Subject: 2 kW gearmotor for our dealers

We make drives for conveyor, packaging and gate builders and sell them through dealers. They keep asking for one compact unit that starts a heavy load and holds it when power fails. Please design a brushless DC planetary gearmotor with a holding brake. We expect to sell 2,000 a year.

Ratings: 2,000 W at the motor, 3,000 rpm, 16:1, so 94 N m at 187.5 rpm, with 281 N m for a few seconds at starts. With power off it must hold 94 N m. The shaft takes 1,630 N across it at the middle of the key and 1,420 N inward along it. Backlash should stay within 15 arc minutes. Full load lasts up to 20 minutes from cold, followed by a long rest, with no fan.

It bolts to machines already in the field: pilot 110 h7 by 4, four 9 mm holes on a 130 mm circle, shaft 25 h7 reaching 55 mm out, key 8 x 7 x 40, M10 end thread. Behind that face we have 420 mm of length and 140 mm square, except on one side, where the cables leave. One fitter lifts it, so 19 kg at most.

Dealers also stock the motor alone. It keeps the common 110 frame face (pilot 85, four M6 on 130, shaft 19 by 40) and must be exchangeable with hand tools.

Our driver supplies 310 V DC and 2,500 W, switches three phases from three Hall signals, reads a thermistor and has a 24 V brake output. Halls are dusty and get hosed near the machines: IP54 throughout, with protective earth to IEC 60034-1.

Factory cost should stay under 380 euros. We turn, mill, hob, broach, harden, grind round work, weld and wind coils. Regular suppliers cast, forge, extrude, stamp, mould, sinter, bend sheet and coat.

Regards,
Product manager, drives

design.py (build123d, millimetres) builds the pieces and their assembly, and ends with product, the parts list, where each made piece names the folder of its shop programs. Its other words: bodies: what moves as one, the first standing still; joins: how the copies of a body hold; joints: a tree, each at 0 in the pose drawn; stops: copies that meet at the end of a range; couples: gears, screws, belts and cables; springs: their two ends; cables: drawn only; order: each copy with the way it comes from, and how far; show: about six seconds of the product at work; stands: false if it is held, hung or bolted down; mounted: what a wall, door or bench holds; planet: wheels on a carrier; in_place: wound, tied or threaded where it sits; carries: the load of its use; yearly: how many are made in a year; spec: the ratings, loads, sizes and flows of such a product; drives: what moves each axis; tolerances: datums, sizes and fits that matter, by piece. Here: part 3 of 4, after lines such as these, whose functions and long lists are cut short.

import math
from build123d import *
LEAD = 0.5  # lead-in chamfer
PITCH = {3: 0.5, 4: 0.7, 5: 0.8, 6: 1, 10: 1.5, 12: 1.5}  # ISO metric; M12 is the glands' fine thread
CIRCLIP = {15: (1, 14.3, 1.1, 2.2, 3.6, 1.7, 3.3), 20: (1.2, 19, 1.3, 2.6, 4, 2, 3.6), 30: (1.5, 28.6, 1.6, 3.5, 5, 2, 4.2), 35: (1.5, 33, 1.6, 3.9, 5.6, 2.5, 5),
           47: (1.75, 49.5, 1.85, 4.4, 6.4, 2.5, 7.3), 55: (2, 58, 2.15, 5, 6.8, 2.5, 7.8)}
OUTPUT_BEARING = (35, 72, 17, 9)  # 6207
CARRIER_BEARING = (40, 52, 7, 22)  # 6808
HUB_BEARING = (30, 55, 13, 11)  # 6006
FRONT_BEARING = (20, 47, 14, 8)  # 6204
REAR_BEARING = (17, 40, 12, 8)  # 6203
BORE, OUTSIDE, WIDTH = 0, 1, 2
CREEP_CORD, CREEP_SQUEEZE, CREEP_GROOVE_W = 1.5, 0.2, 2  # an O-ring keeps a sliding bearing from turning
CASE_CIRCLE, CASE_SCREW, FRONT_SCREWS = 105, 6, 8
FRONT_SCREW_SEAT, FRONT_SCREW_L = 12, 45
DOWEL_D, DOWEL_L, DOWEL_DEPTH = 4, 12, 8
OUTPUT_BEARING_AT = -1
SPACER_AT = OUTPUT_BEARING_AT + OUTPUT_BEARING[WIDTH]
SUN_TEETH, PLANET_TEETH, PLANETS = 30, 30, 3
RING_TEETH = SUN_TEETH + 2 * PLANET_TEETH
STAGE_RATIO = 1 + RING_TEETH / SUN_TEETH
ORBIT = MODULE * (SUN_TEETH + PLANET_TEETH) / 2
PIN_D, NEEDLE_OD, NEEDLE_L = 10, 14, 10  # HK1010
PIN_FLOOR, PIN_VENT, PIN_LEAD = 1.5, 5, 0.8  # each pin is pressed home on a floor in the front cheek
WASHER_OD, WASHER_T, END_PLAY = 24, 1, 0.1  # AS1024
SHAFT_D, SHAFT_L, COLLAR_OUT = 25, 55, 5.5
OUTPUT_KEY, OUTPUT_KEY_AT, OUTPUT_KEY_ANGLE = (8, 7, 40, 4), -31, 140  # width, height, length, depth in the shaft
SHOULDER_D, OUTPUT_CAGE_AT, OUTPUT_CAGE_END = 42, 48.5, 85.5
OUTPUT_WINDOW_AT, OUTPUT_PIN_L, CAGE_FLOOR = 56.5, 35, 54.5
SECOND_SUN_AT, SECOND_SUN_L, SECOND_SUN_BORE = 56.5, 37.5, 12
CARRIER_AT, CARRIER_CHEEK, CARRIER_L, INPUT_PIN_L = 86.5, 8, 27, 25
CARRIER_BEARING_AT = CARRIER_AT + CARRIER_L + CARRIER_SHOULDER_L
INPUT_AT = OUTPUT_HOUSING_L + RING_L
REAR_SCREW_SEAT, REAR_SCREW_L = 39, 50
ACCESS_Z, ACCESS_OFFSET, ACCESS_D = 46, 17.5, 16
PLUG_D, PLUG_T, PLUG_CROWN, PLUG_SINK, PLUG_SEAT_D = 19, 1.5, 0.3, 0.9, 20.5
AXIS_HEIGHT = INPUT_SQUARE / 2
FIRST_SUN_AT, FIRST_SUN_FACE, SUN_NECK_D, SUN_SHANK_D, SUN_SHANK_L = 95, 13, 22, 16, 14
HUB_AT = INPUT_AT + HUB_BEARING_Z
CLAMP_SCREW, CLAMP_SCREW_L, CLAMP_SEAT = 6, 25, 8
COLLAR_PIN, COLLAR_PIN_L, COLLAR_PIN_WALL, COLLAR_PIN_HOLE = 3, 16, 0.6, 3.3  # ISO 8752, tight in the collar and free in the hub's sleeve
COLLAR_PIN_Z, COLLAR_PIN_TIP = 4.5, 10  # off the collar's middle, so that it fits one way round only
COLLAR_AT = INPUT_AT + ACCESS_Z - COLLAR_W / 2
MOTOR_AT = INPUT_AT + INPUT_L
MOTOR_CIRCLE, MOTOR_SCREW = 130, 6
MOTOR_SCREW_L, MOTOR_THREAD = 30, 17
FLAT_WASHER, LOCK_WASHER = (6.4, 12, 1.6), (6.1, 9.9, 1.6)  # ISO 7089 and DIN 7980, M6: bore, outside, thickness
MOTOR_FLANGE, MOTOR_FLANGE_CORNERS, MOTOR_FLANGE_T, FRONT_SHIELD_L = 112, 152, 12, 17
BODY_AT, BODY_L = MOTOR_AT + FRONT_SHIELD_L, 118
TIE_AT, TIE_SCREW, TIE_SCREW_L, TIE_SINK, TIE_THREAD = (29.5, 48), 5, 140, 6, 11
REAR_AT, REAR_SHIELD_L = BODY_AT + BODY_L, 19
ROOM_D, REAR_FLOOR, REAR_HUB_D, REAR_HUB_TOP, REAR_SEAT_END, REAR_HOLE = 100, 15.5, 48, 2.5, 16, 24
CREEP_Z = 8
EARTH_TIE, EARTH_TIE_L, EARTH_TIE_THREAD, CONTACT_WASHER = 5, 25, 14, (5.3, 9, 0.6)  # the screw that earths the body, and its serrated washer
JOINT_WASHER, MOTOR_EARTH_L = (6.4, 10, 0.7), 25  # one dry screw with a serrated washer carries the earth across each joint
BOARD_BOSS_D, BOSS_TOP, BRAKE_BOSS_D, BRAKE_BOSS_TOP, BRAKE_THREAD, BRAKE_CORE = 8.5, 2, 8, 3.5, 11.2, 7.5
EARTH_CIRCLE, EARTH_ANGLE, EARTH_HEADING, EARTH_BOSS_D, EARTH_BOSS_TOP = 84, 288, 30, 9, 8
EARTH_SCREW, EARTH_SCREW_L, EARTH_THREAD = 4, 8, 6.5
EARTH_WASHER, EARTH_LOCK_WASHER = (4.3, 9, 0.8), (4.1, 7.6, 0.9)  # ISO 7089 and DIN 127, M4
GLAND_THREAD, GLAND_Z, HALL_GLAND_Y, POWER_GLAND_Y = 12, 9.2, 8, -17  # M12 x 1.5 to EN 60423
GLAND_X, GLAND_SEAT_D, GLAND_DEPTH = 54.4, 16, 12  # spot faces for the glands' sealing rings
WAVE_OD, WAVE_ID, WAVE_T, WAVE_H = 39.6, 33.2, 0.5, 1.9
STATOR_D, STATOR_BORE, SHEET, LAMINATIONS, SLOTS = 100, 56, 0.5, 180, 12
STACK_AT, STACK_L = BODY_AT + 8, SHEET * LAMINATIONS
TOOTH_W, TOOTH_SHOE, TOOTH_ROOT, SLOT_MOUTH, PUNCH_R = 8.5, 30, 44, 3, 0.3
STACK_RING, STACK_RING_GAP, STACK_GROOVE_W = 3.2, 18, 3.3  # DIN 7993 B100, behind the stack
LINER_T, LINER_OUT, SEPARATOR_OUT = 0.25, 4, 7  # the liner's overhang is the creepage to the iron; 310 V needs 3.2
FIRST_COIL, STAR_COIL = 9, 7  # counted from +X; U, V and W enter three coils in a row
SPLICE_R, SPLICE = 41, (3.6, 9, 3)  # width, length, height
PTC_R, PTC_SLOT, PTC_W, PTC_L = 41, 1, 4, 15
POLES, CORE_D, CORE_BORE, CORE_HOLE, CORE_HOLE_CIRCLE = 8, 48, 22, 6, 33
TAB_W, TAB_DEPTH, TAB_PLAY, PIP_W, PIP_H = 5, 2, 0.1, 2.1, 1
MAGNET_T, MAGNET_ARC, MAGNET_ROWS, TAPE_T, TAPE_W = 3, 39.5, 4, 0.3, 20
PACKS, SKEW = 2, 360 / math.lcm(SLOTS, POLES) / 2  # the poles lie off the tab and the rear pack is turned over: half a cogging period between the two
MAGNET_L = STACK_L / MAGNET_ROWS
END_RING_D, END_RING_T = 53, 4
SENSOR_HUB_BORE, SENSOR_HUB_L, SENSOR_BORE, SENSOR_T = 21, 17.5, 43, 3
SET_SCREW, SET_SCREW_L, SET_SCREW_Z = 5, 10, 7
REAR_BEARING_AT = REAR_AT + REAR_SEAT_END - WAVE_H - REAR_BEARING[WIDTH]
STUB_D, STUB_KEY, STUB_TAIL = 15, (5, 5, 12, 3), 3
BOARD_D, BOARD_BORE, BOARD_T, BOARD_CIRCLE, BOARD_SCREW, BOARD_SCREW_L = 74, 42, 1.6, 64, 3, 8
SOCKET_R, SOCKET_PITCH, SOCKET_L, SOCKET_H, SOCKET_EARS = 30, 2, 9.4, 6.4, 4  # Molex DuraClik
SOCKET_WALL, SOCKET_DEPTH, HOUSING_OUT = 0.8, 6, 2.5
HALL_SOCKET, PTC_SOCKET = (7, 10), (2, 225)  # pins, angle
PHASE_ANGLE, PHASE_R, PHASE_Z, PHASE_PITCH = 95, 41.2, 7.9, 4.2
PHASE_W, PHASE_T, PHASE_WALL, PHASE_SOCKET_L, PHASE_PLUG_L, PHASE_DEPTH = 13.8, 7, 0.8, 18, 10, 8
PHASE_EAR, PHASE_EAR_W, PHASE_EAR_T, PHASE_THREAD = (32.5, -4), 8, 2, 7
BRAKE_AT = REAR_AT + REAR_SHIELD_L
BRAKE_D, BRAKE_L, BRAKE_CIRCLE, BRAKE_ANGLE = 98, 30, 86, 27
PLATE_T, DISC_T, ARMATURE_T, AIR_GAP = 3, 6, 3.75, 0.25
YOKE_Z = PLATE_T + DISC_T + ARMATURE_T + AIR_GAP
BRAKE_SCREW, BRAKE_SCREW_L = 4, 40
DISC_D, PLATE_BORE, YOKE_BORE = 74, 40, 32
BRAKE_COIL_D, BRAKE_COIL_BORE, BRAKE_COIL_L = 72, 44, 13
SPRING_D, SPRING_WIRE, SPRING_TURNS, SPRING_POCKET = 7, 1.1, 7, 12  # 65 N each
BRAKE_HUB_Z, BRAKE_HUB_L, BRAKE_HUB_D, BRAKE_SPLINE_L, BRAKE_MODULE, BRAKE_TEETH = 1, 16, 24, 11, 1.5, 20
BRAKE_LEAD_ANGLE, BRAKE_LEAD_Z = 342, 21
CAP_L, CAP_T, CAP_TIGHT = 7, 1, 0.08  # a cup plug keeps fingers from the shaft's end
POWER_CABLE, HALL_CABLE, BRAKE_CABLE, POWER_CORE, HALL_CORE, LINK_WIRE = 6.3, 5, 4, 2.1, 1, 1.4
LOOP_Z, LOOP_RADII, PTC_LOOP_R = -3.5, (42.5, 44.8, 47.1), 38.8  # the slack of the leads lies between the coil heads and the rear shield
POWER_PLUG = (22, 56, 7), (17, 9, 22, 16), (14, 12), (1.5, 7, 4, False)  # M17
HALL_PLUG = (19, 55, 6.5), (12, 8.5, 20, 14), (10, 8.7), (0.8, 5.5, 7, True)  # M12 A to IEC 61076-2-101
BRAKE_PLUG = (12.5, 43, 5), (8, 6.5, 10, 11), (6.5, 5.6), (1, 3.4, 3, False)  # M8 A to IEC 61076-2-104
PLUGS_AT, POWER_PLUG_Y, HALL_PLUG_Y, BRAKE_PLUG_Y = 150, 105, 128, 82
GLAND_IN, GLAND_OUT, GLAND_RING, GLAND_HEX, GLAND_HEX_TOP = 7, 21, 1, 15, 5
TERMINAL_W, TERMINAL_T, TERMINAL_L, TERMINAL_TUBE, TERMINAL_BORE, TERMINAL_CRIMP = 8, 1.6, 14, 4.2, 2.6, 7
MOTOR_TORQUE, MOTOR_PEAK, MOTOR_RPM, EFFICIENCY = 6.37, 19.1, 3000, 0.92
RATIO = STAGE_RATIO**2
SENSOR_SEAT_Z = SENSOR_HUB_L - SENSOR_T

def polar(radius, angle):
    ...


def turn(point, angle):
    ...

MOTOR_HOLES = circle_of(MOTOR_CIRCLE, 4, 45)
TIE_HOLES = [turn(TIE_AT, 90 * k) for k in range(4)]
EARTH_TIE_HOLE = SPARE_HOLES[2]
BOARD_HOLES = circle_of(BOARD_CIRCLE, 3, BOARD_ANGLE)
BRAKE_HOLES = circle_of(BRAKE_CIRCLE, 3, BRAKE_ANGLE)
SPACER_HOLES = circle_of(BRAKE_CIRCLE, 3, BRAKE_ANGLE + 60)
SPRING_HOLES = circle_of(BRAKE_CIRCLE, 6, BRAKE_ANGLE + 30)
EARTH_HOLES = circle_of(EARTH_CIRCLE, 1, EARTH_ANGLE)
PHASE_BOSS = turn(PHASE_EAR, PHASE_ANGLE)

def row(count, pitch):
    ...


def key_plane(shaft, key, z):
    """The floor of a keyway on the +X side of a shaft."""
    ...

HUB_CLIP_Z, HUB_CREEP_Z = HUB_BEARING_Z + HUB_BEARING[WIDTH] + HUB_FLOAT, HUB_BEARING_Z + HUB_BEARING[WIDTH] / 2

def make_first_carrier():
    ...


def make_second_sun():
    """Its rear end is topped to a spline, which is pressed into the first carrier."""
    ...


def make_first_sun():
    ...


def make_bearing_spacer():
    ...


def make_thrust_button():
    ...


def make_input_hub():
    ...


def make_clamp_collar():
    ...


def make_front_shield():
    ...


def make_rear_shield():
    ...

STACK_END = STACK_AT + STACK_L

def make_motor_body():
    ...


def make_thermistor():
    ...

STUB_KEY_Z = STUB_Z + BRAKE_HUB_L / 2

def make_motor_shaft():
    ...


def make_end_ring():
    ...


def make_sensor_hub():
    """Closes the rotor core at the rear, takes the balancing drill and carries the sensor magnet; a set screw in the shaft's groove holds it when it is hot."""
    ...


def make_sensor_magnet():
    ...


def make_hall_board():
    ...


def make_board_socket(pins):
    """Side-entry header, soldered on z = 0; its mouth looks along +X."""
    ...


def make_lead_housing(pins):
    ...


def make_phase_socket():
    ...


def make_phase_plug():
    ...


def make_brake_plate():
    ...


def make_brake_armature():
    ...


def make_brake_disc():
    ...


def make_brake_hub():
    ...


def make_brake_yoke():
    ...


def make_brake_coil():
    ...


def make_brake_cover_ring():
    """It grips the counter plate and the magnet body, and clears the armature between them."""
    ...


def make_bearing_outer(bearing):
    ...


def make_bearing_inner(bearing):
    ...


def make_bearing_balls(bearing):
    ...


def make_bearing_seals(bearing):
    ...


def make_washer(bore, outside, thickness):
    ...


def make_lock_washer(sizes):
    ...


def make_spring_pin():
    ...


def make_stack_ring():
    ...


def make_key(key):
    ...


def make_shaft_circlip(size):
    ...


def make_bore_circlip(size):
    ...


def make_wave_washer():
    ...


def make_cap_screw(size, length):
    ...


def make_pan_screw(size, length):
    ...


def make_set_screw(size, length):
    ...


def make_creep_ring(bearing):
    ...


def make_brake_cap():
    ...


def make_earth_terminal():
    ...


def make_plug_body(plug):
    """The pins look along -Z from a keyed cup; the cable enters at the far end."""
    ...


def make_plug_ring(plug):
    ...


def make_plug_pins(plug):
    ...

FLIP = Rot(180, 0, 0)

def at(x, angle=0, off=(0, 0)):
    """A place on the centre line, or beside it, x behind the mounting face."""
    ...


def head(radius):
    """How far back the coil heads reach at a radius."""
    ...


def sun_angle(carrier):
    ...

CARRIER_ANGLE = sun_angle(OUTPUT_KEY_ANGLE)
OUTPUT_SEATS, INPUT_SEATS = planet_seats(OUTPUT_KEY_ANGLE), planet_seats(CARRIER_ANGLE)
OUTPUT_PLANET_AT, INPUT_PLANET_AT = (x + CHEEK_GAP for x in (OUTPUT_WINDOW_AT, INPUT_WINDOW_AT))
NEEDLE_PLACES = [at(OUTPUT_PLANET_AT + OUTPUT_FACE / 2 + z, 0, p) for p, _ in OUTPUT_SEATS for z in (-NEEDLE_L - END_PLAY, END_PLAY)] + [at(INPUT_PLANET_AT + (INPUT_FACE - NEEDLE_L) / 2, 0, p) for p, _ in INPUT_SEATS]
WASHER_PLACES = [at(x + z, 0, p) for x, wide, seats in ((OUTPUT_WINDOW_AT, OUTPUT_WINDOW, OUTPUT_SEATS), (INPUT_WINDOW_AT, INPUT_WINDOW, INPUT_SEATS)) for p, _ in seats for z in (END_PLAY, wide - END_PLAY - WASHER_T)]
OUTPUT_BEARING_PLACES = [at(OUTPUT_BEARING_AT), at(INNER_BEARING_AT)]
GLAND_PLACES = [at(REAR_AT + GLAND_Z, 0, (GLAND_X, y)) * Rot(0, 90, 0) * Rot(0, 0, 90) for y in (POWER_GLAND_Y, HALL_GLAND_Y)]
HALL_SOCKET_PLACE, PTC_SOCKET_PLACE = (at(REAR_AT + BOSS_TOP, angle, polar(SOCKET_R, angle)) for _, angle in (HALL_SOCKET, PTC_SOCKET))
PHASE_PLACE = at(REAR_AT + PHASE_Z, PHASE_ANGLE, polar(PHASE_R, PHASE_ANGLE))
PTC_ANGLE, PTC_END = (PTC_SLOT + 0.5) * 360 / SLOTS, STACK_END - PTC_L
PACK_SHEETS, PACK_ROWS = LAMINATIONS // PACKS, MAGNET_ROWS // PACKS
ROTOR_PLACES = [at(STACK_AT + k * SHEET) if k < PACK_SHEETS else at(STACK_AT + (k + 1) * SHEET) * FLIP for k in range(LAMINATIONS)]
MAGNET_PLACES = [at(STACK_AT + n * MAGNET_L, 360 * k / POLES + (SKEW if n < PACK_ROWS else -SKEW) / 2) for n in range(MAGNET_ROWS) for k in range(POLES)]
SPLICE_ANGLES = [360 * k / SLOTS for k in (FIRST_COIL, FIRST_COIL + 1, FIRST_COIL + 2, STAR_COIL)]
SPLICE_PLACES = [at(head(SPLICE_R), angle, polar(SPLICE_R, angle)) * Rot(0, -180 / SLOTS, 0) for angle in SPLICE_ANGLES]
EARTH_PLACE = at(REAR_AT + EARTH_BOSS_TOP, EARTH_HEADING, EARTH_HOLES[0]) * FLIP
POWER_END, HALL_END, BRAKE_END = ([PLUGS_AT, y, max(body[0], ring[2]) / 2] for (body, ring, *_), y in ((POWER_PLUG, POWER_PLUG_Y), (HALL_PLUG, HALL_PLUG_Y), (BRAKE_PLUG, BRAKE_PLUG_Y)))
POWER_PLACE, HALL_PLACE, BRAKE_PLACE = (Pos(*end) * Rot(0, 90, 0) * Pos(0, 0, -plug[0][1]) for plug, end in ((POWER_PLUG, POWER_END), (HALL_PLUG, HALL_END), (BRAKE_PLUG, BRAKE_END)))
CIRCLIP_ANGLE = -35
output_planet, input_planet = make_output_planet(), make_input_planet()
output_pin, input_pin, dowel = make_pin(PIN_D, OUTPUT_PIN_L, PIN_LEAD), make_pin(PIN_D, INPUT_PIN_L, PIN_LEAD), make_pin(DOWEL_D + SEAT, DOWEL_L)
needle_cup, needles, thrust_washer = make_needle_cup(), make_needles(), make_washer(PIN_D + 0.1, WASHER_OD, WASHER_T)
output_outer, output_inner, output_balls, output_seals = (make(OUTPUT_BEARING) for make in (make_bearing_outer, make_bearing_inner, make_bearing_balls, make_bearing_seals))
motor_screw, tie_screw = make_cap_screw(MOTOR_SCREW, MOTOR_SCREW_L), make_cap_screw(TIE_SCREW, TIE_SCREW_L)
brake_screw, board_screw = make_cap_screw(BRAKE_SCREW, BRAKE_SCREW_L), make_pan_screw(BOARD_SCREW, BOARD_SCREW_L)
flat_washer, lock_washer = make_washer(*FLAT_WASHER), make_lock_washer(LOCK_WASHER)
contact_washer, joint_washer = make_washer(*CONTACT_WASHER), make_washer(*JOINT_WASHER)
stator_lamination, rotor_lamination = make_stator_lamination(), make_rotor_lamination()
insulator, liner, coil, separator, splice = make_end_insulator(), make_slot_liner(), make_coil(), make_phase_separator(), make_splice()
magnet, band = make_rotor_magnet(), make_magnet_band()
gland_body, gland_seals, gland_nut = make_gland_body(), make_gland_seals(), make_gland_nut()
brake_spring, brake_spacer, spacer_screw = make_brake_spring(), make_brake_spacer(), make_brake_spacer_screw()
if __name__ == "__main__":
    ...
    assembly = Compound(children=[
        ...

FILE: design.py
        at(0, OUTPUT_KEY_ANGLE) * key_plane(SHAFT_D, OUTPUT_KEY, OUTPUT_KEY_AT).location * make_key(OUTPUT_KEY),  # Output key-1
        at(OUTPUT_BEARING_AT - CIRCLIP[OUTPUT_BEARING[BORE]][0], CIRCLIP_ANGLE) * make_shaft_circlip(OUTPUT_BEARING[BORE]),  # Output circlip-1
        at(SPACER_AT) * make_bearing_spacer(),  # Bearing spacer-1
        *[place * output_outer for place in OUTPUT_BEARING_PLACES],  # Output bearing outer ring
        *[place * output_inner for place in OUTPUT_BEARING_PLACES],  # Output bearing inner ring
        *[place * output_balls for place in OUTPUT_BEARING_PLACES],  # Output bearing balls
        *[place * output_seals for place in OUTPUT_BEARING_PLACES],  # Output bearing seals
        at(CAGE_FLOOR) * make_thrust_button(),  # Thrust button-1
        *[at(OUTPUT_PLANET_AT, angle, p) * output_planet for p, angle in OUTPUT_SEATS],  # Output planet
        *[at(OUTPUT_CAGE_AT + PIN_FLOOR, 0, p) * output_pin for p, _ in OUTPUT_SEATS],  # Output pin
        at(SECOND_SUN_AT, CARRIER_ANGLE) * make_second_sun(),  # Second sun-1
        at(CARRIER_AT, CARRIER_ANGLE) * make_first_carrier(),  # First carrier-1
        *[at(INPUT_PLANET_AT, angle, p) * input_planet for p, angle in INPUT_SEATS],  # Input planet
        *[at(CARRIER_AT + PIN_FLOOR, 0, p) * input_pin for p, _ in INPUT_SEATS],  # Input pin
        *[place * needle_cup for place in NEEDLE_PLACES],  # Needle cup
        *[place * needles for place in NEEDLE_PLACES],  # Needles
        *[place * thrust_washer for place in WASHER_PLACES],  # Thrust washer
        at(CARRIER_BEARING_AT) * make_bearing_outer(CARRIER_BEARING),  # Carrier bearing outer ring-1
        at(CARRIER_BEARING_AT) * make_bearing_inner(CARRIER_BEARING),  # Carrier bearing inner ring-1
        at(CARRIER_BEARING_AT) * make_bearing_balls(CARRIER_BEARING),  # Carrier bearing balls-1
        at(CARRIER_BEARING_AT) * make_bearing_seals(CARRIER_BEARING),  # Carrier bearing seals-1
        at(FIRST_SUN_AT, sun_angle(CARRIER_ANGLE)) * make_first_sun(),  # First sun-1
        at(HUB_AT) * make_input_hub(),  # Input hub-1
        at(HUB_AT) * make_bearing_outer(HUB_BEARING),  # Hub bearing outer ring-1
        at(HUB_AT) * make_bearing_inner(HUB_BEARING),  # Hub bearing inner ring-1
        at(HUB_AT) * make_bearing_balls(HUB_BEARING),  # Hub bearing balls-1
        at(HUB_AT) * make_bearing_seals(HUB_BEARING),  # Hub bearing seals-1
        at(HUB_AT - CIRCLIP[HUB_BEARING[BORE]][0]) * make_shaft_circlip(HUB_BEARING[BORE]),  # Hub circlip-1
        at(INPUT_AT + HUB_CLIP_Z) * make_bore_circlip(HUB_BEARING[OUTSIDE]),  # Input bore circlip-1
        at(INPUT_AT + HUB_CREEP_Z) * make_creep_ring(HUB_BEARING),  # Hub O-ring-1
        at(COLLAR_AT) * make_clamp_collar(),  # Clamp collar-1
        at(COLLAR_AT + COLLAR_PIN_Z, 0, (0, COLLAR_PIN_TIP)) * Rot(-90, 0, 0) * make_spring_pin(),  # Collar pin-1
        at(INPUT_AT + ACCESS_Z, 0, (ACCESS_OFFSET, CLAMP_SEAT)) * Rot(-90, 0, 0) * make_cap_screw(CLAMP_SCREW, CLAMP_SCREW_L),  # Clamp screw-1
        at(MOTOR_AT) * make_front_shield(),  # Front shield-1
        at(BODY_AT) * make_motor_body(),  # Motor body-1
        at(REAR_AT) * make_rear_shield(),  # Rear shield-1
        *[at(MOTOR_AT + MOTOR_FLANGE_T, 0, p) * flat_washer for p in MOTOR_HOLES[1:]],  # Flat washer
        *[at(MOTOR_AT + MOTOR_FLANGE_T + FLAT_WASHER[WIDTH], 0, p) * lock_washer for p in MOTOR_HOLES[1:]],  # Lock washer
        *[at(MOTOR_AT + MOTOR_FLANGE_T + FLAT_WASHER[WIDTH] + LOCK_WASHER[WIDTH], 0, p) * motor_screw for p in MOTOR_HOLES[1:]],  # Motor screw
        at(MOTOR_AT + MOTOR_FLANGE_T + JOINT_WASHER[WIDTH], 0, MOTOR_HOLES[0]) * make_cap_screw(MOTOR_SCREW, MOTOR_EARTH_L),  # Motor earth screw-1
        *[at(BRAKE_AT - TIE_SINK, 0, p) * tie_screw for p in TIE_HOLES[1:]],  # Tie screw
        at(BRAKE_AT - TIE_SINK + CONTACT_WASHER[WIDTH], 0, TIE_HOLES[0]) * tie_screw,  # Tie earth screw-1

        *[at(BRAKE_AT - TIE_SINK, 0, p) * contact_washer for p in (EARTH_TIE_HOLE, TIE_HOLES[0])],  # Contact washer
        at(BRAKE_AT - TIE_SINK + CONTACT_WASHER[WIDTH], 0, EARTH_TIE_HOLE) * make_cap_screw(EARTH_TIE, EARTH_TIE_L),  # Body earth screw-1
        *[at(STACK_AT + k * SHEET) * stator_lamination for k in range(LAMINATIONS)],  # Stator lamination
        *[place * insulator for place in (at(STACK_AT) * FLIP, at(STACK_END))],  # End insulator
        *[at(STACK_AT, 360 * k / SLOTS) * liner for k in range(SLOTS)],  # Slot liner
        *[at(STACK_AT, 360 * k / SLOTS) * coil for k in range(SLOTS)],  # Coil
        *[at(STACK_AT, 360 * (k + 0.5) / SLOTS) * separator for k in range(SLOTS)],  # Phase separator
        *[place * splice for place in SPLICE_PLACES],  # Lead splice
        at(PTC_END, PTC_ANGLE, polar(PTC_R, PTC_ANGLE)) * make_thermistor(),  # Winding thermistor-1
        at(STACK_END + STACK_RING / 2) * make_stack_ring(),  # Stator snap ring-1
        at(MOTOR_AT) * make_motor_shaft(),  # Motor shaft-1
        at(STACK_AT - END_RING_T) * make_end_ring(),  # End ring-1
        *[place * rotor_lamination for place in ROTOR_PLACES],  # Rotor lamination
        *[place * magnet for place in MAGNET_PLACES],  # Rotor magnet
        *[at(STACK_AT + (n + 0.5) * MAGNET_L - TAPE_W / 2) * band for n in range(MAGNET_ROWS)],  # Magnet band
        at(STACK_END) * make_sensor_hub(),  # Sensor hub-1
        at(STACK_END + SET_SCREW_Z, 0, (CORE_BORE / 2 - TAB_DEPTH + SET_SCREW_L, 0)) * Rot(0, 90, 0) * make_set_screw(SET_SCREW, SET_SCREW_L),  # Set screw-1
        at(STACK_END + SENSOR_SEAT_Z) * make_sensor_magnet(),  # Sensor magnet-1
        at(MOTOR_AT) * make_bearing_outer(FRONT_BEARING),  # Front bearing outer ring-1
        at(MOTOR_AT) * make_bearing_inner(FRONT_BEARING),  # Front bearing inner ring-1
        at(MOTOR_AT) * make_bearing_balls(FRONT_BEARING),  # Front bearing balls-1
        at(MOTOR_AT) * make_bearing_seals(FRONT_BEARING),  # Front bearing seals-1
        at(MOTOR_AT - CIRCLIP[FRONT_BEARING[BORE]][0]) * make_shaft_circlip(FRONT_BEARING[BORE]),  # Rotor circlip-1
        at(MOTOR_AT + FRONT_BEARING[WIDTH]) * make_bore_circlip(FRONT_BEARING[OUTSIDE]),  # Shield bore circlip-1
        at(REAR_BEARING_AT) * make_bearing_outer(REAR_BEARING),  # Rear bearing outer ring-1
        at(REAR_BEARING_AT) * make_bearing_inner(REAR_BEARING),  # Rear bearing inner ring-1
        at(REAR_BEARING_AT) * make_bearing_balls(REAR_BEARING),  # Rear bearing balls-1
        at(REAR_BEARING_AT) * make_bearing_seals(REAR_BEARING),  # Rear bearing seals-1
        at(REAR_AT + REAR_SEAT_END - WAVE_H) * make_wave_washer(),  # Wave washer-1
        at(REAR_AT + CREEP_Z) * make_creep_ring(REAR_BEARING),  # Bearing O-ring-1
        at(REAR_AT + BOSS_TOP) * FLIP * make_hall_board(),  # Hall board-1
        *[at(REAR_AT + BOSS_TOP - BOARD_T, 0, p) * FLIP * board_screw for p in BOARD_HOLES],  # Board screw
        HALL_SOCKET_PLACE * make_board_socket(HALL_SOCKET[0]),  # Hall socket-1
        HALL_SOCKET_PLACE * make_lead_housing(HALL_SOCKET[0]),  # Hall lead housing-1
        PTC_SOCKET_PLACE * make_board_socket(PTC_SOCKET[0]),  # Thermistor socket-1
        PTC_SOCKET_PLACE * make_lead_housing(PTC_SOCKET[0]),  # Thermistor lead housing-1
        PHASE_PLACE * make_phase_socket(),  # Phase socket-1
        PHASE_PLACE * make_phase_plug(),  # Phase plug-1
        at(REAR_AT + EARTH_BOSS_TOP - PHASE_EAR_T, 0, PHASE_BOSS) * FLIP * board_screw,  # Socket screw-1
        EARTH_PLACE * make_earth_terminal(),  # Earth terminal-1
        EARTH_PLACE * Pos(0, 0, TERMINAL_T) * make_washer(*EARTH_WASHER),  # Earth washer-1
        EARTH_PLACE * Pos(0, 0, TERMINAL_T + EARTH_WASHER[WIDTH]) * make_lock_washer(EARTH_LOCK_WASHER),  # Earth lock washer-1
        EARTH_PLACE * Pos(0, 0, TERMINAL_T + EARTH_WASHER[WIDTH] + EARTH_LOCK_WASHER[WIDTH]) * make_pan_screw(EARTH_SCREW, EARTH_SCREW_L),  # Earth screw-1
        *[place * gland_body for place in GLAND_PLACES],  # Gland body
        *[place * gland_seals for place in GLAND_PLACES],  # Gland seals
        *[place * gland_nut for place in GLAND_PLACES],  # Gland nut
        at(BRAKE_AT) * make_brake_plate(),  # Brake counter plate-1
        at(BRAKE_AT + PLATE_T) * make_brake_disc(),  # Brake friction disc-1
        at(BRAKE_AT + PLATE_T + DISC_T) * make_brake_armature(),  # Brake armature-1
        at(BRAKE_AT + YOKE_Z) * make_brake_yoke(),  # Brake magnet body-1
        at(BRAKE_AT + YOKE_Z) * make_brake_coil(),  # Brake coil-1
        at(BRAKE_AT) * make_brake_cover_ring(),  # Brake cover ring-1
        *[at(BRAKE_AT + YOKE_Z - AIR_GAP, 0, p) * brake_spring for p in SPRING_HOLES],  # Brake spring
        *[at(BRAKE_AT + PLATE_T, 0, p) * brake_spacer for p in SPACER_HOLES],  # Brake spacer
        *[at(BRAKE_AT, 0, p) * spacer_screw for p in SPACER_HOLES],  # Brake spacer screw
        at(BRAKE_AT + BRAKE_HUB_Z) * make_brake_hub(),  # Brake hub-1
        at(MOTOR_AT) * key_plane(STUB_D, STUB_KEY, STUB_KEY_Z).location * make_key(STUB_KEY),  # Brake key-1
        at(BRAKE_AT + BRAKE_HUB_Z + BRAKE_HUB_L) * make_shaft_circlip(STUB_D),  # Brake circlip-1
        *[at(BRAKE_AT + BRAKE_L, 0, p) * brake_screw for p in BRAKE_HOLES],  # Brake screw
        at(BRAKE_AT + BRAKE_L - LEAD - CAP_L) * make_brake_cap(),  # Brake cap-1
        POWER_PLACE * make_plug_body(POWER_PLUG),  # Power plug body-1
        POWER_PLACE * make_plug_ring(POWER_PLUG),  # Power plug ring-1
        POWER_PLACE * make_plug_pins(POWER_PLUG),  # Power plug pins-1
        HALL_PLACE * make_plug_body(HALL_PLUG),  # Hall plug body-1
        HALL_PLACE * make_plug_ring(HALL_PLUG),  # Hall plug ring-1
        HALL_PLACE * make_plug_pins(HALL_PLUG),  # Hall plug pins-1
        BRAKE_PLACE * make_plug_body(BRAKE_PLUG),  # Brake plug body-1
        BRAKE_PLACE * make_plug_ring(BRAKE_PLUG),  # Brake plug ring-1
        BRAKE_PLACE * make_plug_pins(BRAKE_PLUG),  # Brake plug pins-1
    ])


# ---- The product
def copies(name, count, first=1):
    return [f"{name}-{k}" for k in range(first, first + count)]


def spot(x, y, z):
    """A point given across the centre line (x to the far side, y up) and z along it."""
    return [z, x, AXIS_HEIGHT + y]


def way(x, y, z):
    return [z, x, y]


def made(folder, material, finish):
    return {"folder": folder, "material": material, "finish": finish}


def bought(name, material, finish, grams=None, **more):
    return {"bought": name, "material": material, "finish": finish, **({"grams": grams} if grams else {}), **more}


def cap_screw(size, length):
    """Class 12.9, set with thread lock, except the joints' earth screws, which go in dry."""
    return {"bought": f"ISO4762 M{size}x{length}", "finish": "blackened steel"}


def circlip(size):
    thick, groove, slot, *_ = CIRCLIP[size]
    kind = "shaft circlip DIN 471" if groove < size else "bore circlip DIN 472"
    return bought(f"{kind} {size} x {thick}, groove {groove} x {slot}", "spring steel", "blackened steel", flexible=True)


def bearing_pieces(name, number, sizes):
    unit = f"deep groove ball bearing {number}-2RS C3, {sizes[BORE]} x {sizes[OUTSIDE]} x {sizes[WIDTH]}"
    steel = bought(unit, "bearing steel 100Cr6", "bright steel")
    return {f"{name} bearing outer ring": steel, f"{name} bearing inner ring": steel, f"{name} bearing balls": steel, f"{name} bearing seals": bought(unit, "rubber NBR", "#33383b rubber")}


def bearing(name, k=1):
    return [f"{name} bearing {part}-{k}" for part in ("outer ring", "inner ring", "balls", "seals")]


def plug_pieces(name, unit, grams):
    """The ring screws into the driver's socket, which is no part of the product."""
    parts = (("body", "PA66", "black plastic"), ("ring", "brass, nickel plated", "nickel"), ("pins", "brass, gold plated", "gold"))
    return {f"{name} plug {part}": bought(unit, material, finish, weight) for (part, material, finish), weight in zip(parts, grams)}


def put(names, source, travel):
    return {"put": [names] if isinstance(names, str) else names, "from": source, "travel": travel}


def cable(d, colour, *points):
    return {"d": d, "finish": colour, "through": [["frame", *point] for point in points]}


FRONT, REAR, ABOVE, FAR = [-1, 0, 0], [1, 0, 0], [0, 0, 1], [0, 1, 0]
PLANET_NAMES = copies("Output planet", PLANETS) + copies("Input planet", PLANETS)
PIN_NAMES = copies("Output pin", PLANETS) + copies("Input pin", PLANETS)
NEEDLES_OF = [[2 * k + 1, 2 * k + 2] for k in range(PLANETS)] + [[2 * PLANETS + k + 1] for k in range(PLANETS)]
WASHERS_OF = [copies("Thrust washer", 2, 2 * k + 1) for k in range(2 * PLANETS)]
PLANET_BODIES = [name.lower().replace("-", " ") for name in PLANET_NAMES]
SEATS = OUTPUT_SEATS + INPUT_SEATS
STAGES = (range(PLANETS), range(PLANETS, 2 * PLANETS))
STATOR_SHEETS, ROTOR_SHEETS = copies("Stator lamination", LAMINATIONS), copies("Rotor lamination", LAMINATIONS)
ROTOR_PACKS = [ROTOR_SHEETS[n * PACK_SHEETS:(n + 1) * PACK_SHEETS] for n in range(PACKS)]
MAGNETS = copies("Rotor magnet", MAGNET_ROWS * POLES)
BRAKE_UNIT = f"spring-applied brake 8 N m, 24 V 22 W, bore {STUB_D}, {BRAKE_D} x {BRAKE_L}, with rubber cover ring"
BRAKE_PARTS = ["Brake counter plate-1", "Brake friction disc-1", "Brake armature-1", "Brake magnet body-1", "Brake coil-1", "Brake hub-1",
               *copies("Brake spring", 6), *copies("Brake spacer", 3), *copies("Brake spacer screw", 3), "Brake cover ring-1"]
NEEDLE_UNIT = f"drawn cup needle bearing HK1010, {PIN_D} x {NEEDLE_OD} x {NEEDLE_L}"
GLAND_UNIT = "cable gland M12 x 1.5, cable 3.5 to 7 mm, nylon, IP68"
GLAND_THREADS = [{"male": True, "d": GLAND_THREAD, "pitch": PITCH[GLAND_THREAD], "from": [0, 0, GLAND_RING], "to": [0, 0, -GLAND_IN]}]
TIE_BOLT = bought(f"motor through-bolt M{TIE_SCREW} x {TIE_SCREW_L}, socket head, class 8.8", "bolt steel 23MnB4", "blackened steel",
                  threads=[{"male": True, "d": TIE_SCREW, "pitch": PITCH[TIE_SCREW], "from": [0, 0, 22 - TIE_SCREW_L], "to": [0, 0, -TIE_SCREW_L]}])
SILVER, BLACK_PAINT = "#c9cdd4 anodised aluminium", "#1f2122 paint"


def carried(stage):
    """What rides on a carrier's pins without turning on them."""
    return [name for k in stage for name in (PIN_NAMES[k], *(f"Needles-{n}" for n in NEEDLES_OF[k]))]


def planet_group(k):
    """A planet with its needles and, stuck in its recesses with grease, its two washers."""
    needles = [put([f"Needle cup-{n}", f"Needles-{n}"], side, 15) for n, side in zip(NEEDLES_OF[k], (FRONT, REAR))]
    washers = [put(name, side, 5) for name, side in zip(WASHERS_OF[k], (FRONT, REAR))]
    return {"group": PLANET_BODIES[k], "steps": [{"put": [PLANET_NAMES[k]]}, *needles, *washers]}


def planet_steps(stage):
    """Each planet slides into its window, and its pin is pressed home."""
    return [step for k in stage for step in (put(f"@{PLANET_BODIES[k]}", way(*(v / ORBIT for v in SEATS[k][0]), 0), 35), put(PIN_NAMES[k], REAR, 45))]


def pack_group(name, sheets):
    """Varnished sheets, stacked on a mandrel and baked under pressure to one pack."""
    return {"group": name, "steps": [{"put": sheets[:1]}, *[put(sheet, REAR, 5) for sheet in sheets[1:]]]}


def pack_steps(n):
    """A rotor pack goes on the shaft, and its magnets between its pips."""
    rows = range(n * PACK_ROWS, (n + 1) * PACK_ROWS)
    return [put(f"@rotor pack {n + 1}", REAR, 155), *[put(MAGNETS[k * POLES:(k + 1) * POLES], REAR, 155) for k in rows]]


# Coils 10, 11 and 12 take U, V and W; every third coil follows in series, and coils 7, 8 and 9 meet in the star point.
HEAD_R = (TOOTH_SHOE + TOOTH_ROOT) / 2
PHASE_COLOURS = ("red plastic", "yellow plastic", "black plastic")


def link(first, last, radius, lift, colour):
    """A sleeved wire from one coil's head to another's, over the heads between them."""
    a, b = (360 * k / SLOTS for k in (first, last))
    over = [(spot(*polar(radius, c), head(radius) + lift), way(*polar(1, c + 90), 0)) for c in ((a + b) / 2,)]
    return cable(LINK_WIRE, colour, (spot(*polar(radius, a + 3), head(radius)), way(*polar(1, a + 93), 0.6)), *over, (spot(*polar(radius, b - 3), head(radius)), way(*polar(1, b + 87), -0.6)))


SHEATH_END, GLAND_AT, CORE_OFF = GLAND_X - GLAND_IN - 3, REAR_AT + GLAND_Z, POWER_CORE / 2
EARTH_END = [a + b for a, b in zip(EARTH_HOLES[0], polar(TERMINAL_L, EARTH_HEADING))]
INWARD = way(-1, 0, 0)
LOOP_AT = REAR_AT + LOOP_Z


def around(radius, angle, z, rise=0, out=0):
    """A point of a lead that runs counter-clockwise round the shaft."""
    return spot(*polar(radius, angle), z), way(*turn((out, 1), angle), rise)


def splice_end(angle, side):
    return spot(*turn((SPLICE_R, side * SPLICE[1] / 2), angle), head(SPLICE_R) + SPLICE[2] / 2), way(*polar(1, angle + 90), 0)


def phase_pole(k, y):
    return spot(*turn((PHASE_R, y), PHASE_ANGLE), REAR_AT + PHASE_Z + row(3, PHASE_PITCH)[k]), way(*polar(1, PHASE_ANGLE + 90), 0)


def socket_pole(socket, k):
    pins, angle = socket
    return spot(*turn((SOCKET_R + SOCKET_L / 2 + HOUSING_OUT, row(pins, SOCKET_PITCH)[k]), angle), REAR_AT + BOSS_TOP + SOCKET_H / 2), way(*polar(-1, angle), 0)


def supply_core(k):
    """From the lower gland forward, round past the Hall lead and back to the phase socket."""
    dy, dz = ((-1, -1), (1, 1), (1, -1))[k]
    radius = LOOP_RADII[k] - CORE_OFF
    return cable(POWER_CORE, PHASE_COLOURS[k], (spot(SHEATH_END, POWER_GLAND_Y + dy * CORE_OFF, GLAND_AT + dz * CORE_OFF), way(-1, 0.6, -0.6)),
                 around(radius, 12, LOOP_AT + (POWER_CORE if dz > 0 else CORE_OFF)), around(radius, 28, LOOP_AT + CORE_OFF), phase_pole(k, -PHASE_SOCKET_L))


def stator_lead(k):
    """From the phase plug half round the shaft to its splice: slack to plug it in with the rear shield 60 off."""
    radius, angle = LOOP_RADII[k], SPLICE_ANGLES[k]
    return cable(POWER_CORE, PHASE_COLOURS[k], phase_pole(k, PHASE_PLUG_L), *[around(radius, a, LOOP_AT) for a in range(150, round(angle) - 29, 30)], splice_end(angle, -1))


def thermistor_lead(k):
    """Out of its slot and half round the shaft to its socket, with the same slack."""
    start, side, angle = polar(PTC_R + row(2, HALL_CORE)[k], PTC_ANGLE), row(2, HALL_CORE)[k], PTC_SOCKET[1]
    return cable(HALL_CORE, "brown plastic", (spot(*start, PTC_END), REAR), (spot(*start, STACK_END + SEPARATOR_OUT), REAR),
                 *[around(PTC_LOOP_R + side, a, LOOP_AT - 1) for a in range(60, 181, 30)], around(LOOP_RADII[0] + side, angle - 24, REAR_AT + 1, 0.8, 0.3), socket_pole(PTC_SOCKET, k))


product = {
    "name": "Brushless planetary gearmotor, 2000 W, 16:1, with holding brake",
    "yearly": 2000,
    "pieces": {
        "Output housing": made("output_housing", "aluminium 6061-T6", SILVER),
        "Ring gear": made("ring_gear", "alloy steel 42CrMo4", "blackened steel"),
        "Input housing": made("input_housing", "aluminium 6061-T6", SILVER),
        "Output shaft": made("output_shaft", "alloy steel 42CrMo4", "bright steel"),
        "Bearing spacer": made("bearing_spacer", "steel C45", "steel"),
        "Thrust button": made("thrust_button", "phosphor bronze", "bronze"),
        "Output planet": made("output_planet", "case-hardening steel 16MnCr5", "steel"),
        "Input planet": made("input_planet", "case-hardening steel 16MnCr5", "steel"),
        "Second sun": made("second_sun", "case-hardening steel 16MnCr5", "steel"),
        "First sun": made("first_sun", "case-hardening steel 16MnCr5", "steel"),
        "First carrier": made("first_carrier", "alloy steel 42CrMo4", "steel"),
        "Input hub": made("input_hub", "alloy steel 42CrMo4", "steel"),
        "Clamp collar": made("clamp_collar", "steel C45", "blackened steel"),
        "Front shield": made("front_shield", "aluminium A380", BLACK_PAINT),
        "Motor body": made("motor_body", "aluminium 6063-T6", "#1f2122 anodised aluminium"),
        "Rear shield": made("rear_shield", "aluminium A380", BLACK_PAINT),
        "Stator lamination": made("stator_lamination", "electrical steel M400-50A", "steel"),
        "Rotor lamination": made("rotor_lamination", "electrical steel M400-50A", "steel"),
        "End insulator": made("end_insulator", "PPS-GF40", "#5a4a38 plastic"),
        "Motor shaft": made("motor_shaft", "steel C45", "bright steel"),
        "End ring": made("end_ring", "aluminium 6061-T6", "aluminium"),
        "Sensor hub": made("sensor_hub", "aluminium 6061-T6", "aluminium"),
        "Hall board": made("hall_board", "FR4", "green"),
        "Coil": bought("enamelled copper wire 1.06 mm, grade 2, class F, wound to a motor coil of 31 turns, 310 V 8 A", "copper", "copper", 56),
        "Slot liner": bought("aramid slot insulation 0.25 mm, class F, folded", "aramid paper", "#f0ead8 plastic", 1.2, flexible=True),
        "Phase separator": bought("aramid phase insulation 0.25 mm, class F, folded", "aramid paper", "#f0ead8 plastic", 0.7, flexible=True),
        "Lead splice": bought("crimp splice for enamelled wire, 4 mm2, in a class F sleeve", "brass, tinned, in glass-fibre sleeving", "#f0ead8 plastic", 0.4),
        "Winding thermistor": bought("PTC thermistor DIN 44081, 130 C, sleeved for 2.5 kV", "ceramic in PTFE", "blue plastic", 0.3),
        "Stator snap ring": bought(f"round wire snap ring DIN 7993 B{STATOR_D}, in a bore {STATOR_D}, wire {STACK_RING}", "spring steel", "steel, oiled", 18.57, flexible=True),
        "Rotor magnet": bought(f"neodymium arc magnet N38SH, {MAGNET_T} x {MAGNET_L:g}, {MAGNET_ARC} degrees", "neodymium", "nickel", 8.8),
        "Magnet band": bought(f"glass-fibre banding tape {TAPE_W} x {TAPE_T}, resin-coated", "glass fibre", "#d8c070 plastic", 1.9, flexible=True),
        "Sensor magnet": bought(f"bonded ring magnet {END_RING_D} x {SENSOR_BORE} x {SENSOR_T}, 8 poles on its face", "bonded neodymium", "dark grey", 13),
        **bearing_pieces("Output", 6207, OUTPUT_BEARING),
        **bearing_pieces("Carrier", 6808, CARRIER_BEARING),
        **bearing_pieces("Hub", 6006, HUB_BEARING),
        **bearing_pieces("Front", 6204, FRONT_BEARING),
        **bearing_pieces("Rear", 6203, REAR_BEARING),
        "Needle cup": bought(NEEDLE_UNIT, "case-hardened sheet steel", "bright steel", 2.25),
        "Needles": bought(NEEDLE_UNIT, "bearing steel 100Cr6 needles in a steel cage", "bright steel", 1.84),
        "Thrust washer": bought(f"hardened thrust washer AS1024, {PIN_D} x {WASHER_OD} x {WASHER_T}", "spring steel", "bright steel"),
        "Output pin": bought(f"hardened and ground bearing pin {PIN_D} h6 x {OUTPUT_PIN_L}", "bearing steel 100Cr6, 60 HRC", "ground steel"),
        "Input pin": bought(f"hardened and ground bearing pin {PIN_D} h6 x {INPUT_PIN_L}", "bearing steel 100Cr6, 60 HRC", "ground steel"),
        "Dowel": bought(f"hardened dowel pin {DOWEL_D} m6 x {DOWEL_L}, steel, ISO 8734", "hardened steel, 60 HRC", "ground steel"),
        "Output key": bought("parallel key DIN6885 A {} x {} x {}, steel C45".format(*OUTPUT_KEY), "steel C45", "blackened steel"),
        "Brake key": bought("parallel key DIN6885 A {} x {} x {}, steel C45".format(*STUB_KEY), "steel C45", "bright steel"),
        "Output circlip": circlip(OUTPUT_BEARING[BORE]),
        "Hub circlip": circlip(HUB_BEARING[BORE]),
        "Input bore circlip": circlip(HUB_BEARING[OUTSIDE]),
        "Rotor circlip": circlip(FRONT_BEARING[BORE]),
        "Shield bore circlip": circlip(FRONT_BEARING[OUTSIDE]),
        "Brake circlip": circlip(STUB_D),
        "Wave washer": bought(f"wave spring washer for bearing 6203, {WAVE_OD} x {WAVE_ID} x {WAVE_T}, 70 N", "spring steel", "bright steel", 1.4, flexible=True),
        "Bearing O-ring": {"bought": f"ORING {REAR_BEARING[OUTSIDE]}x{CREEP_CORD}", "material": "rubber FKM"},
        "Hub O-ring": {"bought": f"ORING {HUB_BEARING[OUTSIDE]}x{CREEP_CORD}", "material": "rubber FKM"},
        "Collar pin": bought(f"slotted spring pin ISO 8752 {COLLAR_PIN} x {COLLAR_PIN_L}, heavy duty, 6.32 kN", "spring steel", "oiled spring steel", flexible=True),
        "Set screw": {"bought": f"ISO4026 M{SET_SCREW}x{SET_SCREW_L}", "finish": "blackened steel"},  # with thread lock
        "Front screw": cap_screw(CASE_SCREW, FRONT_SCREW_L),
        "Rear screw": cap_screw(CASE_SCREW, REAR_SCREW_L),
        "Clamp screw": cap_screw(CLAMP_SCREW, CLAMP_SCREW_L),  # tightened last, to 16 N m, it holds 75 N m on the motor's shaft
        "Motor screw": cap_screw(MOTOR_SCREW, MOTOR_SCREW_L),
        # The joints' earth screws go in dry; their threads are plugged while the parts are coated
        "Front earth screw": cap_screw(CASE_SCREW, FRONT_SCREW_L),
        "Rear earth screw": cap_screw(CASE_SCREW, REAR_SCREW_L),
        "Motor earth screw": cap_screw(MOTOR_SCREW, MOTOR_EARTH_L),
        "Tie earth screw": TIE_BOLT,
        "Flat washer": {"bought": f"ISO7089 M{MOTOR_SCREW}", "finish": "blackened steel"},
        "Lock washer": bought("spring lock washer M6, DIN 7980, square section, {} x {} x {}".format(*LOCK_WASHER), "spring steel", "blackened steel"),
        "Tie screw": TIE_BOLT,  # with thread lock
        "Brake screw": cap_screw(BRAKE_SCREW, BRAKE_SCREW_L),  # with sealant under the head
        "Board screw": {"bought": f"ISO7045 M{BOARD_SCREW}x{BOARD_SCREW_L}"},  # with thread lock
        "Socket screw": {"bought": f"ISO7045 M{BOARD_SCREW}x{BOARD_SCREW_L}"},  # with thread lock
        "Body earth screw": {"bought": f"ISO4762 M{EARTH_TIE}x{EARTH_TIE_L}"},  # dry, in a bare thread
        "Contact washer": bought("serrated safety washer S5, {} x {} x {}".format(*CONTACT_WASHER), "spring steel", "zinc steel"),
        "Joint washer": bought("serrated safety washer S6, {} x {} x {}".format(*JOINT_WASHER), "spring steel", "zinc steel"),
        "Earth screw": {"bought": f"ISO7045 M{EARTH_SCREW}x{EARTH_SCREW_L}"},
        "Earth washer": {"bought": f"ISO7089 M{EARTH_SCREW}"},
        "Earth lock washer": bought("spring lock washer M4, DIN 127 B, {} x {} x {}".format(*EARTH_LOCK_WASHER), "spring steel", "zinc steel"),
        "Access plug": bought(f"hole plug {ACCESS_D} mm, flat head {PLUG_D} with a bevelled rim, panel 0.8 to 3.2", "PA66", "#3a4042 plastic", 0.95),
        "Brake cap": bought(f"steel cup plug {YOKE_BORE} x {CAP_L}", "steel DC01", "zinc steel"),
        "Hall socket": bought("Molex DuraClik side-entry header, 7 pins, 3 A, 125 C", "PA9T", "white plastic", 0.9),
        "Hall lead housing": bought("Molex DuraClik ISL locking plug housing with crimp contacts, 7 pins, 3 A, 125 C", "PBT", "white plastic", 0.7),
        "Thermistor socket": bought("Molex DuraClik side-entry header, 2 pins, 3 A, 125 C", "PA9T", "white plastic", 0.4),
        "Thermistor lead housing": bought("Molex DuraClik ISL locking plug housing with crimp contacts, 2 pins, 3 A, 125 C", "PBT", "white plastic", 0.3),
        "Phase socket": bought(f"keyed wire connector, socket half with screw ear, 3 poles, pitch {PHASE_PITCH}, 600 V, 13 A, 150 C", "PPS", "black plastic", 2.4),
        "Phase plug": bought(f"keyed wire connector, plug half with latch, 3 poles, pitch {PHASE_PITCH}, 600 V, 13 A, 150 C", "PA46", "black plastic", 2),
        "Earth terminal": bought("bare ring terminal 2.5 mm2, M4", "copper, tinned", "tin", 1.2),  # crimps 1.5 to 2.5 mm2
        "Gland body": bought(GLAND_UNIT, "PA6", "black plastic", 2, threads=GLAND_THREADS),
        "Gland seals": bought(GLAND_UNIT, "rubber", "black rubber", 0.6),
        "Gland nut": bought(GLAND_UNIT, "PA6", "black plastic", 1.3),
        "Brake counter plate": bought(BRAKE_UNIT, "mild steel S235", "zinc steel"),
        "Brake friction disc": bought(BRAKE_UNIT, "resin-bonded friction lining", "#26241f plastic", 40),
        "Brake armature": bought(BRAKE_UNIT, "mild steel S235", "zinc steel"),
        "Brake magnet body": bought(BRAKE_UNIT, "mild steel S235", "zinc steel"),
        "Brake coil": bought(BRAKE_UNIT, "copper, potted", "copper", 170),
        "Brake cover ring": bought(BRAKE_UNIT, "rubber EPDM", "black rubber", flexible=True),
        "Brake spring": bought(BRAKE_UNIT, "spring steel", "bright steel"),
        "Brake spacer": bought(BRAKE_UNIT, "steel C45", "zinc steel"),
        "Brake spacer screw": bought(BRAKE_UNIT, "bolt steel 23MnB4", "zinc steel"),
        "Brake hub": bought(BRAKE_UNIT, "steel C45", "blackened steel"),
        **plug_pieces("Power", "circular power plug M17, 3 + PE, straight, 630 V, 20 A", (14, 16, 1)),
        **plug_pieces("Hall", "circular cable plug M12 A, 8 pins, straight, 30 V, 2 A", (8.9, 13.5, 0.51)),
        **plug_pieces("Brake", "circular cable plug M8 A, 3 pins, straight, 60 V, 3 A", (3, 2.7, 0.23)),
    },
    "bodies": {
        "frame": ["Output housing-1"],
        "output": ["Output shaft-1", "Output key-1", "Output circlip-1", "Bearing spacer-1", "Thrust button-1", *copies("Output bearing inner ring", 2), *carried(STAGES[0])],
        "first carrier": ["First carrier-1", "Second sun-1", "Carrier bearing inner ring-1", *carried(STAGES[1])],
        "rotor": ["Motor shaft-1", "End ring-1", *ROTOR_SHEETS, *MAGNETS, *copies("Magnet band", MAGNET_ROWS), "Sensor hub-1", "Set screw-1", "Sensor magnet-1", "Rotor circlip-1",
                  "Front bearing inner ring-1", "Rear bearing inner ring-1", "Hub bearing inner ring-1", "Input hub-1", "Hub circlip-1", "First sun-1", "Clamp collar-1", "Collar pin-1", "Clamp screw-1",
                  "Brake key-1", "Brake hub-1", "Brake friction disc-1", "Brake circlip-1"],
        **{body: [name, *washers, *(f"Needle cup-{n}" for n in cups)] for body, name, washers, cups in zip(PLANET_BODIES, PLANET_NAMES, WASHERS_OF, NEEDLES_OF)},
        "armature": ["Brake armature-1"],
    },
    "joins": [
        *[[f"Output bearing outer ring-{k}", "Output housing-1", "press"] for k in (1, 2)],
        *[[f"Output bearing inner ring-{k}", "Output shaft-1", "press"] for k in (1, 2)],
        *[[name, "Ring gear-1", "press"] for name in copies("Dowel", 2)],
        ["Output key-1", "Output shaft-1", "press"],
        ["Thrust button-1", "Output shaft-1", "press"],
        *[[PIN_NAMES[k], carrier, "press"] for stage, carrier in zip(STAGES, ("Output shaft-1", "First carrier-1")) for k in stage],
        *[[f"Needle cup-{n}", name, "press"] for name, cups in zip(PLANET_NAMES, NEEDLES_OF) for n in cups],
        ["Second sun-1", "First carrier-1", "press"],
        ["Carrier bearing inner ring-1", "First carrier-1", "press"],
        ["Hub bearing inner ring-1", "Input hub-1", "press"],
        *[["Hub O-ring-1", name, "press"] for name in ("Input housing-1", "Hub bearing outer ring-1")],
        ["First sun-1", "Input hub-1", "press"],  # degreased, with the hub's rear end on an anvil
        ["Collar pin-1", "Clamp collar-1", "press"],
        ["Clamp collar-1", "Input hub-1", "clamp"],
        ["Input hub-1", "Motor shaft-1", "clamp"],
        ["Access plug-1", "Input housing-1", "snap"],
        *[[a, b, "glue"] for pack in (STATOR_SHEETS, *ROTOR_PACKS) for a, b in zip(pack[1:], pack)],  # self-bonding varnish
        [STATOR_SHEETS[0], "Motor body-1", "glue"],
        [STATOR_SHEETS[-1], "Motor body-1", "press"],
        ["Stator snap ring-1", "Motor body-1", "snap"],
        ["End insulator-1", STATOR_SHEETS[0], "glue"],  # dipping varnish bonds insulators, liners, coils and links all over
        ["End insulator-2", STATOR_SHEETS[-1], "glue"],
        *[[f"Coil-{k}", f"Slot liner-{k}", "glue"] for k in range(1, SLOTS + 1)],
        *[[name, "End insulator-2", "glue"] for name in copies("Coil", SLOTS)],
        *[[f"Phase separator-{k}", f"Coil-{k}", "glue"] for k in range(1, SLOTS + 1)],
        *[[f"Lead splice-{n}", f"Coil-{round(angle * SLOTS / 360) + 1}", "glue"] for n, angle in enumerate(SPLICE_ANGLES, 1)],
        ["Winding thermistor-1", f"Phase separator-{PTC_SLOT + 1}", "glue"],
        ["End ring-1", "Motor shaft-1", "glue"],
        *[[sheet, "Motor shaft-1", "glue"] for pack in ROTOR_PACKS for sheet in (pack[0], pack[-1])],  # each pack is bonded along its whole bore
        *[[name, ROTOR_SHEETS[(2 * (k // POLES) + 1) * LAMINATIONS // (2 * MAGNET_ROWS)], "glue"] for k, name in enumerate(MAGNETS)],  # and to every sheet under it
        *[[f"Magnet band-{k // POLES + 1}", name, "glue"] for k, name in enumerate(MAGNETS)],
        ["Sensor hub-1", "Motor shaft-1", "press"],
        ["Sensor magnet-1", "Sensor hub-1", "glue"],  # magnetised in place, in one fixture with the rotor's poles
        ["Front bearing inner ring-1", "Motor shaft-1", "press"],
        ["Front bearing outer ring-1", "Front shield-1", "press"],
        ["Rear bearing inner ring-1", "Motor shaft-1", "press"],
        *[["Bearing O-ring-1", name, "press"] for name in ("Rear shield-1", "Rear bearing outer ring-1")],  # the bearing slides in its H7 seat as the shaft warms; only the rubber grips it
        *[[f"{ring} circlip-1", f"{seat}-1", "snap"] for ring, seat in (("Output", "Output shaft"), ("Hub", "Input hub"), ("Input bore", "Input housing"),
                                                                         ("Rotor", "Motor shaft"), ("Shield bore", "Front shield"), ("Brake", "Motor shaft"))],
        ["Brake key-1", "Motor shaft-1", "press"],
        ["Brake cap-1", "Brake magnet body-1", "press"],
        *[["Brake cover ring-1", name, "press"] for name in ("Brake magnet body-1", "Brake counter plate-1")],
        *[[f"{name} socket-1", "Hall board-1", "solder"] for name in ("Hall", "Thermistor")],
        *[[f"{name} lead housing-1", f"{name} socket-1", "press"] for name in ("Hall", "Thermistor")],  # its contacts and an inner lock hold it
        ["Phase plug-1", "Phase socket-1", "snap"],
    ],
    "joints": [
        *[{"name": body, "type": "hinge", "on": "frame", "moves": body, "at": spot(0, 0, x), "axis": REAR} for body, x in (("output", 0), ("first carrier", CARRIER_BEARING_AT), ("rotor", MOTOR_AT))],
        *[{"name": PLANET_BODIES[k], "type": "hinge", "on": carrier, "moves": PLANET_BODIES[k], "at": spot(*SEATS[k][0], x), "axis": REAR}
          for stage, carrier, x in zip(STAGES, ("output", "first carrier"), (OUTPUT_PLANET_AT, INPUT_PLANET_AT)) for k in stage],
        {"name": "brake release", "type": "slide", "on": "frame", "moves": "armature", "at": spot(0, 0, BRAKE_AT + YOKE_Z), "axis": REAR, "range": [0, AIR_GAP]},
    ],

    "stops": [{"joint": "brake release", "at": AIR_GAP, "between": ["Brake armature-1", "Brake magnet body-1"]}],
    "springs": [{"copy": f"Brake spring-{k + 1}", "from": ["frame", spot(*p, BRAKE_AT + YOKE_Z + SPRING_POCKET)], "to": ["armature", spot(*p, BRAKE_AT + YOKE_Z - AIR_GAP)]} for k, p in enumerate(SPRING_HOLES)],
    "couples": [
        *[{"follows": PLANET_BODIES[k], "drive": "output", "ratio": -RING_TEETH / PLANET_TEETH, "between": [PLANET_NAMES[k], "Ring gear-1"], "planet": True} for k in STAGES[0]],
        {"follows": "first carrier", "drive": "output", "ratio": STAGE_RATIO, "between": ["Second sun-1", "Output planet-1"], "planet": True},
        *[{"follows": PLANET_BODIES[k], "drive": "first carrier", "ratio": -RING_TEETH / PLANET_TEETH, "between": [PLANET_NAMES[k], "Ring gear-1"], "planet": True} for k in STAGES[1]],
        {"follows": "rotor", "drive": "first carrier", "ratio": STAGE_RATIO, "between": ["First sun-1", "Input planet-1"], "planet": True},
    ],
    "drives": [{"joint": "output", "by": ["Coil-1", "Rotor magnet-1"], "rated": round(MOTOR_TORQUE * RATIO * EFFICIENCY), "peak": round(MOTOR_PEAK * RATIO * EFFICIENCY),
                "speed": MOTOR_RPM * 6 / RATIO, "brake": True}],
    # Rails, all from the outside driver, which has the fuse and the overload trip, and whose stop circuit cuts motor and brake current together:
    #   310 V DC link, switched to U, V, W: 8.06 A rated, 24 A for seconds; power plug, 4 x 1.5 mm2 in FEP, lower gland, phase socket and plug, splices on coils 10, 11, 12.
    #   Earth: the fourth core, on a screw of its own in the rear shield; the body earth screw carries it on to body and stator, and one dry screw in each joint to the gearhead.
    #   5 V, 20 mA: Hall plug, 7 x 0.14 mm2 in FEP, upper gland, socket J1 of the Hall board; three cores return the sensors' signals.
    #   2.5 V from the driver's thermistor input, which stops motor and brake current at 130 C: two cores of the same cable, J1, socket J2, winding thermistor.
    #   24 V, 0.9 A from the driver's brake output, with a varistor across it: brake plug, 2 x 0.25 mm2, brake coil.
    "cables": [
        cable(POWER_CABLE, "black rubber", (spot(SHEATH_END, POWER_GLAND_Y, GLAND_AT), FAR), (spot(GLAND_X + GLAND_OUT + 2, POWER_GLAND_Y, GLAND_AT), FAR),
              ([GLAND_AT - 35, POWER_PLUG_Y + 5, AXIS_HEIGHT + POWER_GLAND_Y - 8], [-1, 0, -0.3]), ([PLUGS_AT + 20, *POWER_END[1:]], FRONT), (POWER_END, FRONT)),
        cable(HALL_CABLE, "dark grey rubber", (spot(SHEATH_END, HALL_GLAND_Y, GLAND_AT), FAR), (spot(GLAND_X + GLAND_OUT + 2, HALL_GLAND_Y, GLAND_AT), FAR),
              ([GLAND_AT - 35, HALL_PLUG_Y - 15, AXIS_HEIGHT - 10], [-1, 0.2, -0.6]), ([PLUGS_AT + 40, *HALL_END[1:]], FRONT), (HALL_END, FRONT)),
        cable(BRAKE_CABLE, "blue plastic", *[(spot(*polar(r, BRAKE_LEAD_ANGLE), BRAKE_AT + BRAKE_LEAD_Z), way(*polar(1, BRAKE_LEAD_ANGLE), 0)) for r in (BRAKE_COIL_D / 2, BRAKE_D / 2 + 3)],
              ([GLAND_AT, BRAKE_PLUG_Y - 8, 22], [-1, 0.2, -0.4]), ([BODY_AT + 50, *BRAKE_END[1:]], FRONT), (BRAKE_END, FRONT)),
        *[lead(k) for lead in (supply_core, stator_lead) for k in range(3)],
        cable(POWER_CORE, "#9acd32 plastic", (spot(SHEATH_END, POWER_GLAND_Y - CORE_OFF, GLAND_AT + CORE_OFF), INWARD),
              (spot(*EARTH_END, REAR_AT + EARTH_BOSS_TOP - TERMINAL_TUBE / 2), way(*polar(-1, EARTH_HEADING), 0))),
        *[link(FIRST_COIL + k + 3 * n, FIRST_COIL + k + 3 * n + 3, HEAD_R - 2 * k, 3.5, colour) for k, colour in enumerate(PHASE_COLOURS) for n in range(3)],
        cable(LINK_WIRE, "white plastic", around(SPLICE_R, SPLICE_ANGLES[-1] - 27, head(SPLICE_R), 0.4), splice_end(SPLICE_ANGLES[-1], -1)),
        cable(LINK_WIRE, "white plastic", splice_end(SPLICE_ANGLES[-1], 1), around(SPLICE_R, SPLICE_ANGLES[-1] + 27, head(SPLICE_R), -0.4)),
        *[thermistor_lead(k) for k in range(PTC_SOCKET[0])],
        *[cable(HALL_CORE, f"{colour} plastic", (spot(SHEATH_END, HALL_GLAND_Y + y, GLAND_AT - 1 + k % 2), way(-1, y / 3, -0.4)), socket_pole(HALL_SOCKET, k))
          for k, (colour, y) in enumerate(zip(("brown", "grey", "red", "black", "blue", "green", "white"), row(HALL_SOCKET[0], 0.6)))],
    ],
    # Sealant goes on the faces of ring gear and motor body and under the front edge of the brake's cover ring, and 50 g of gear grease into the ring before the input end closes it; neither is a piece
    "order": [
        pack_group("stator pack", STATOR_SHEETS), *[pack_group(f"rotor pack {n}", sheets) for n, sheets in enumerate(ROTOR_PACKS, 1)],
        {"group": "stator", "steps": [
            {"put": ["@stator pack"]}, put("End insulator-1", FRONT, 10), put("End insulator-2", REAR, 10), put(copies("Slot liner", SLOTS), REAR, 115), {"put": copies("Coil", SLOTS), "in_place": "wound"},
            put(copies("Phase separator", SLOTS), REAR, 115), put("Winding thermistor-1", REAR, 45), put(copies("Lead splice", 4), REAR, 10)]},
        {"group": "housed stator", "steps": [{"put": ["@stator"]}, put("Motor body-1", FRONT, 135), put("Stator snap ring-1", REAR, 25)]},
        {"group": "rotor", "steps": [
            {"put": ["Motor shaft-1"]}, put("End ring-1", REAR, 160), *[step for n in range(PACKS) for step in pack_steps(n)], {"put": copies("Magnet band", MAGNET_ROWS), "in_place": "wound"},
            put("Sensor hub-1", REAR, 65), put("Set screw-1", FAR, 20), put("Sensor magnet-1", REAR, 50), put(bearing("Rear"), REAR, 45)]},
        {"group": "board", "steps": [{"put": ["Hall board-1"]}, put(["Hall socket-1", "Thermistor socket-1"], REAR, 10), put("Hall lead housing-1", way(*polar(1, HALL_SOCKET[1]), 0), 12)]},
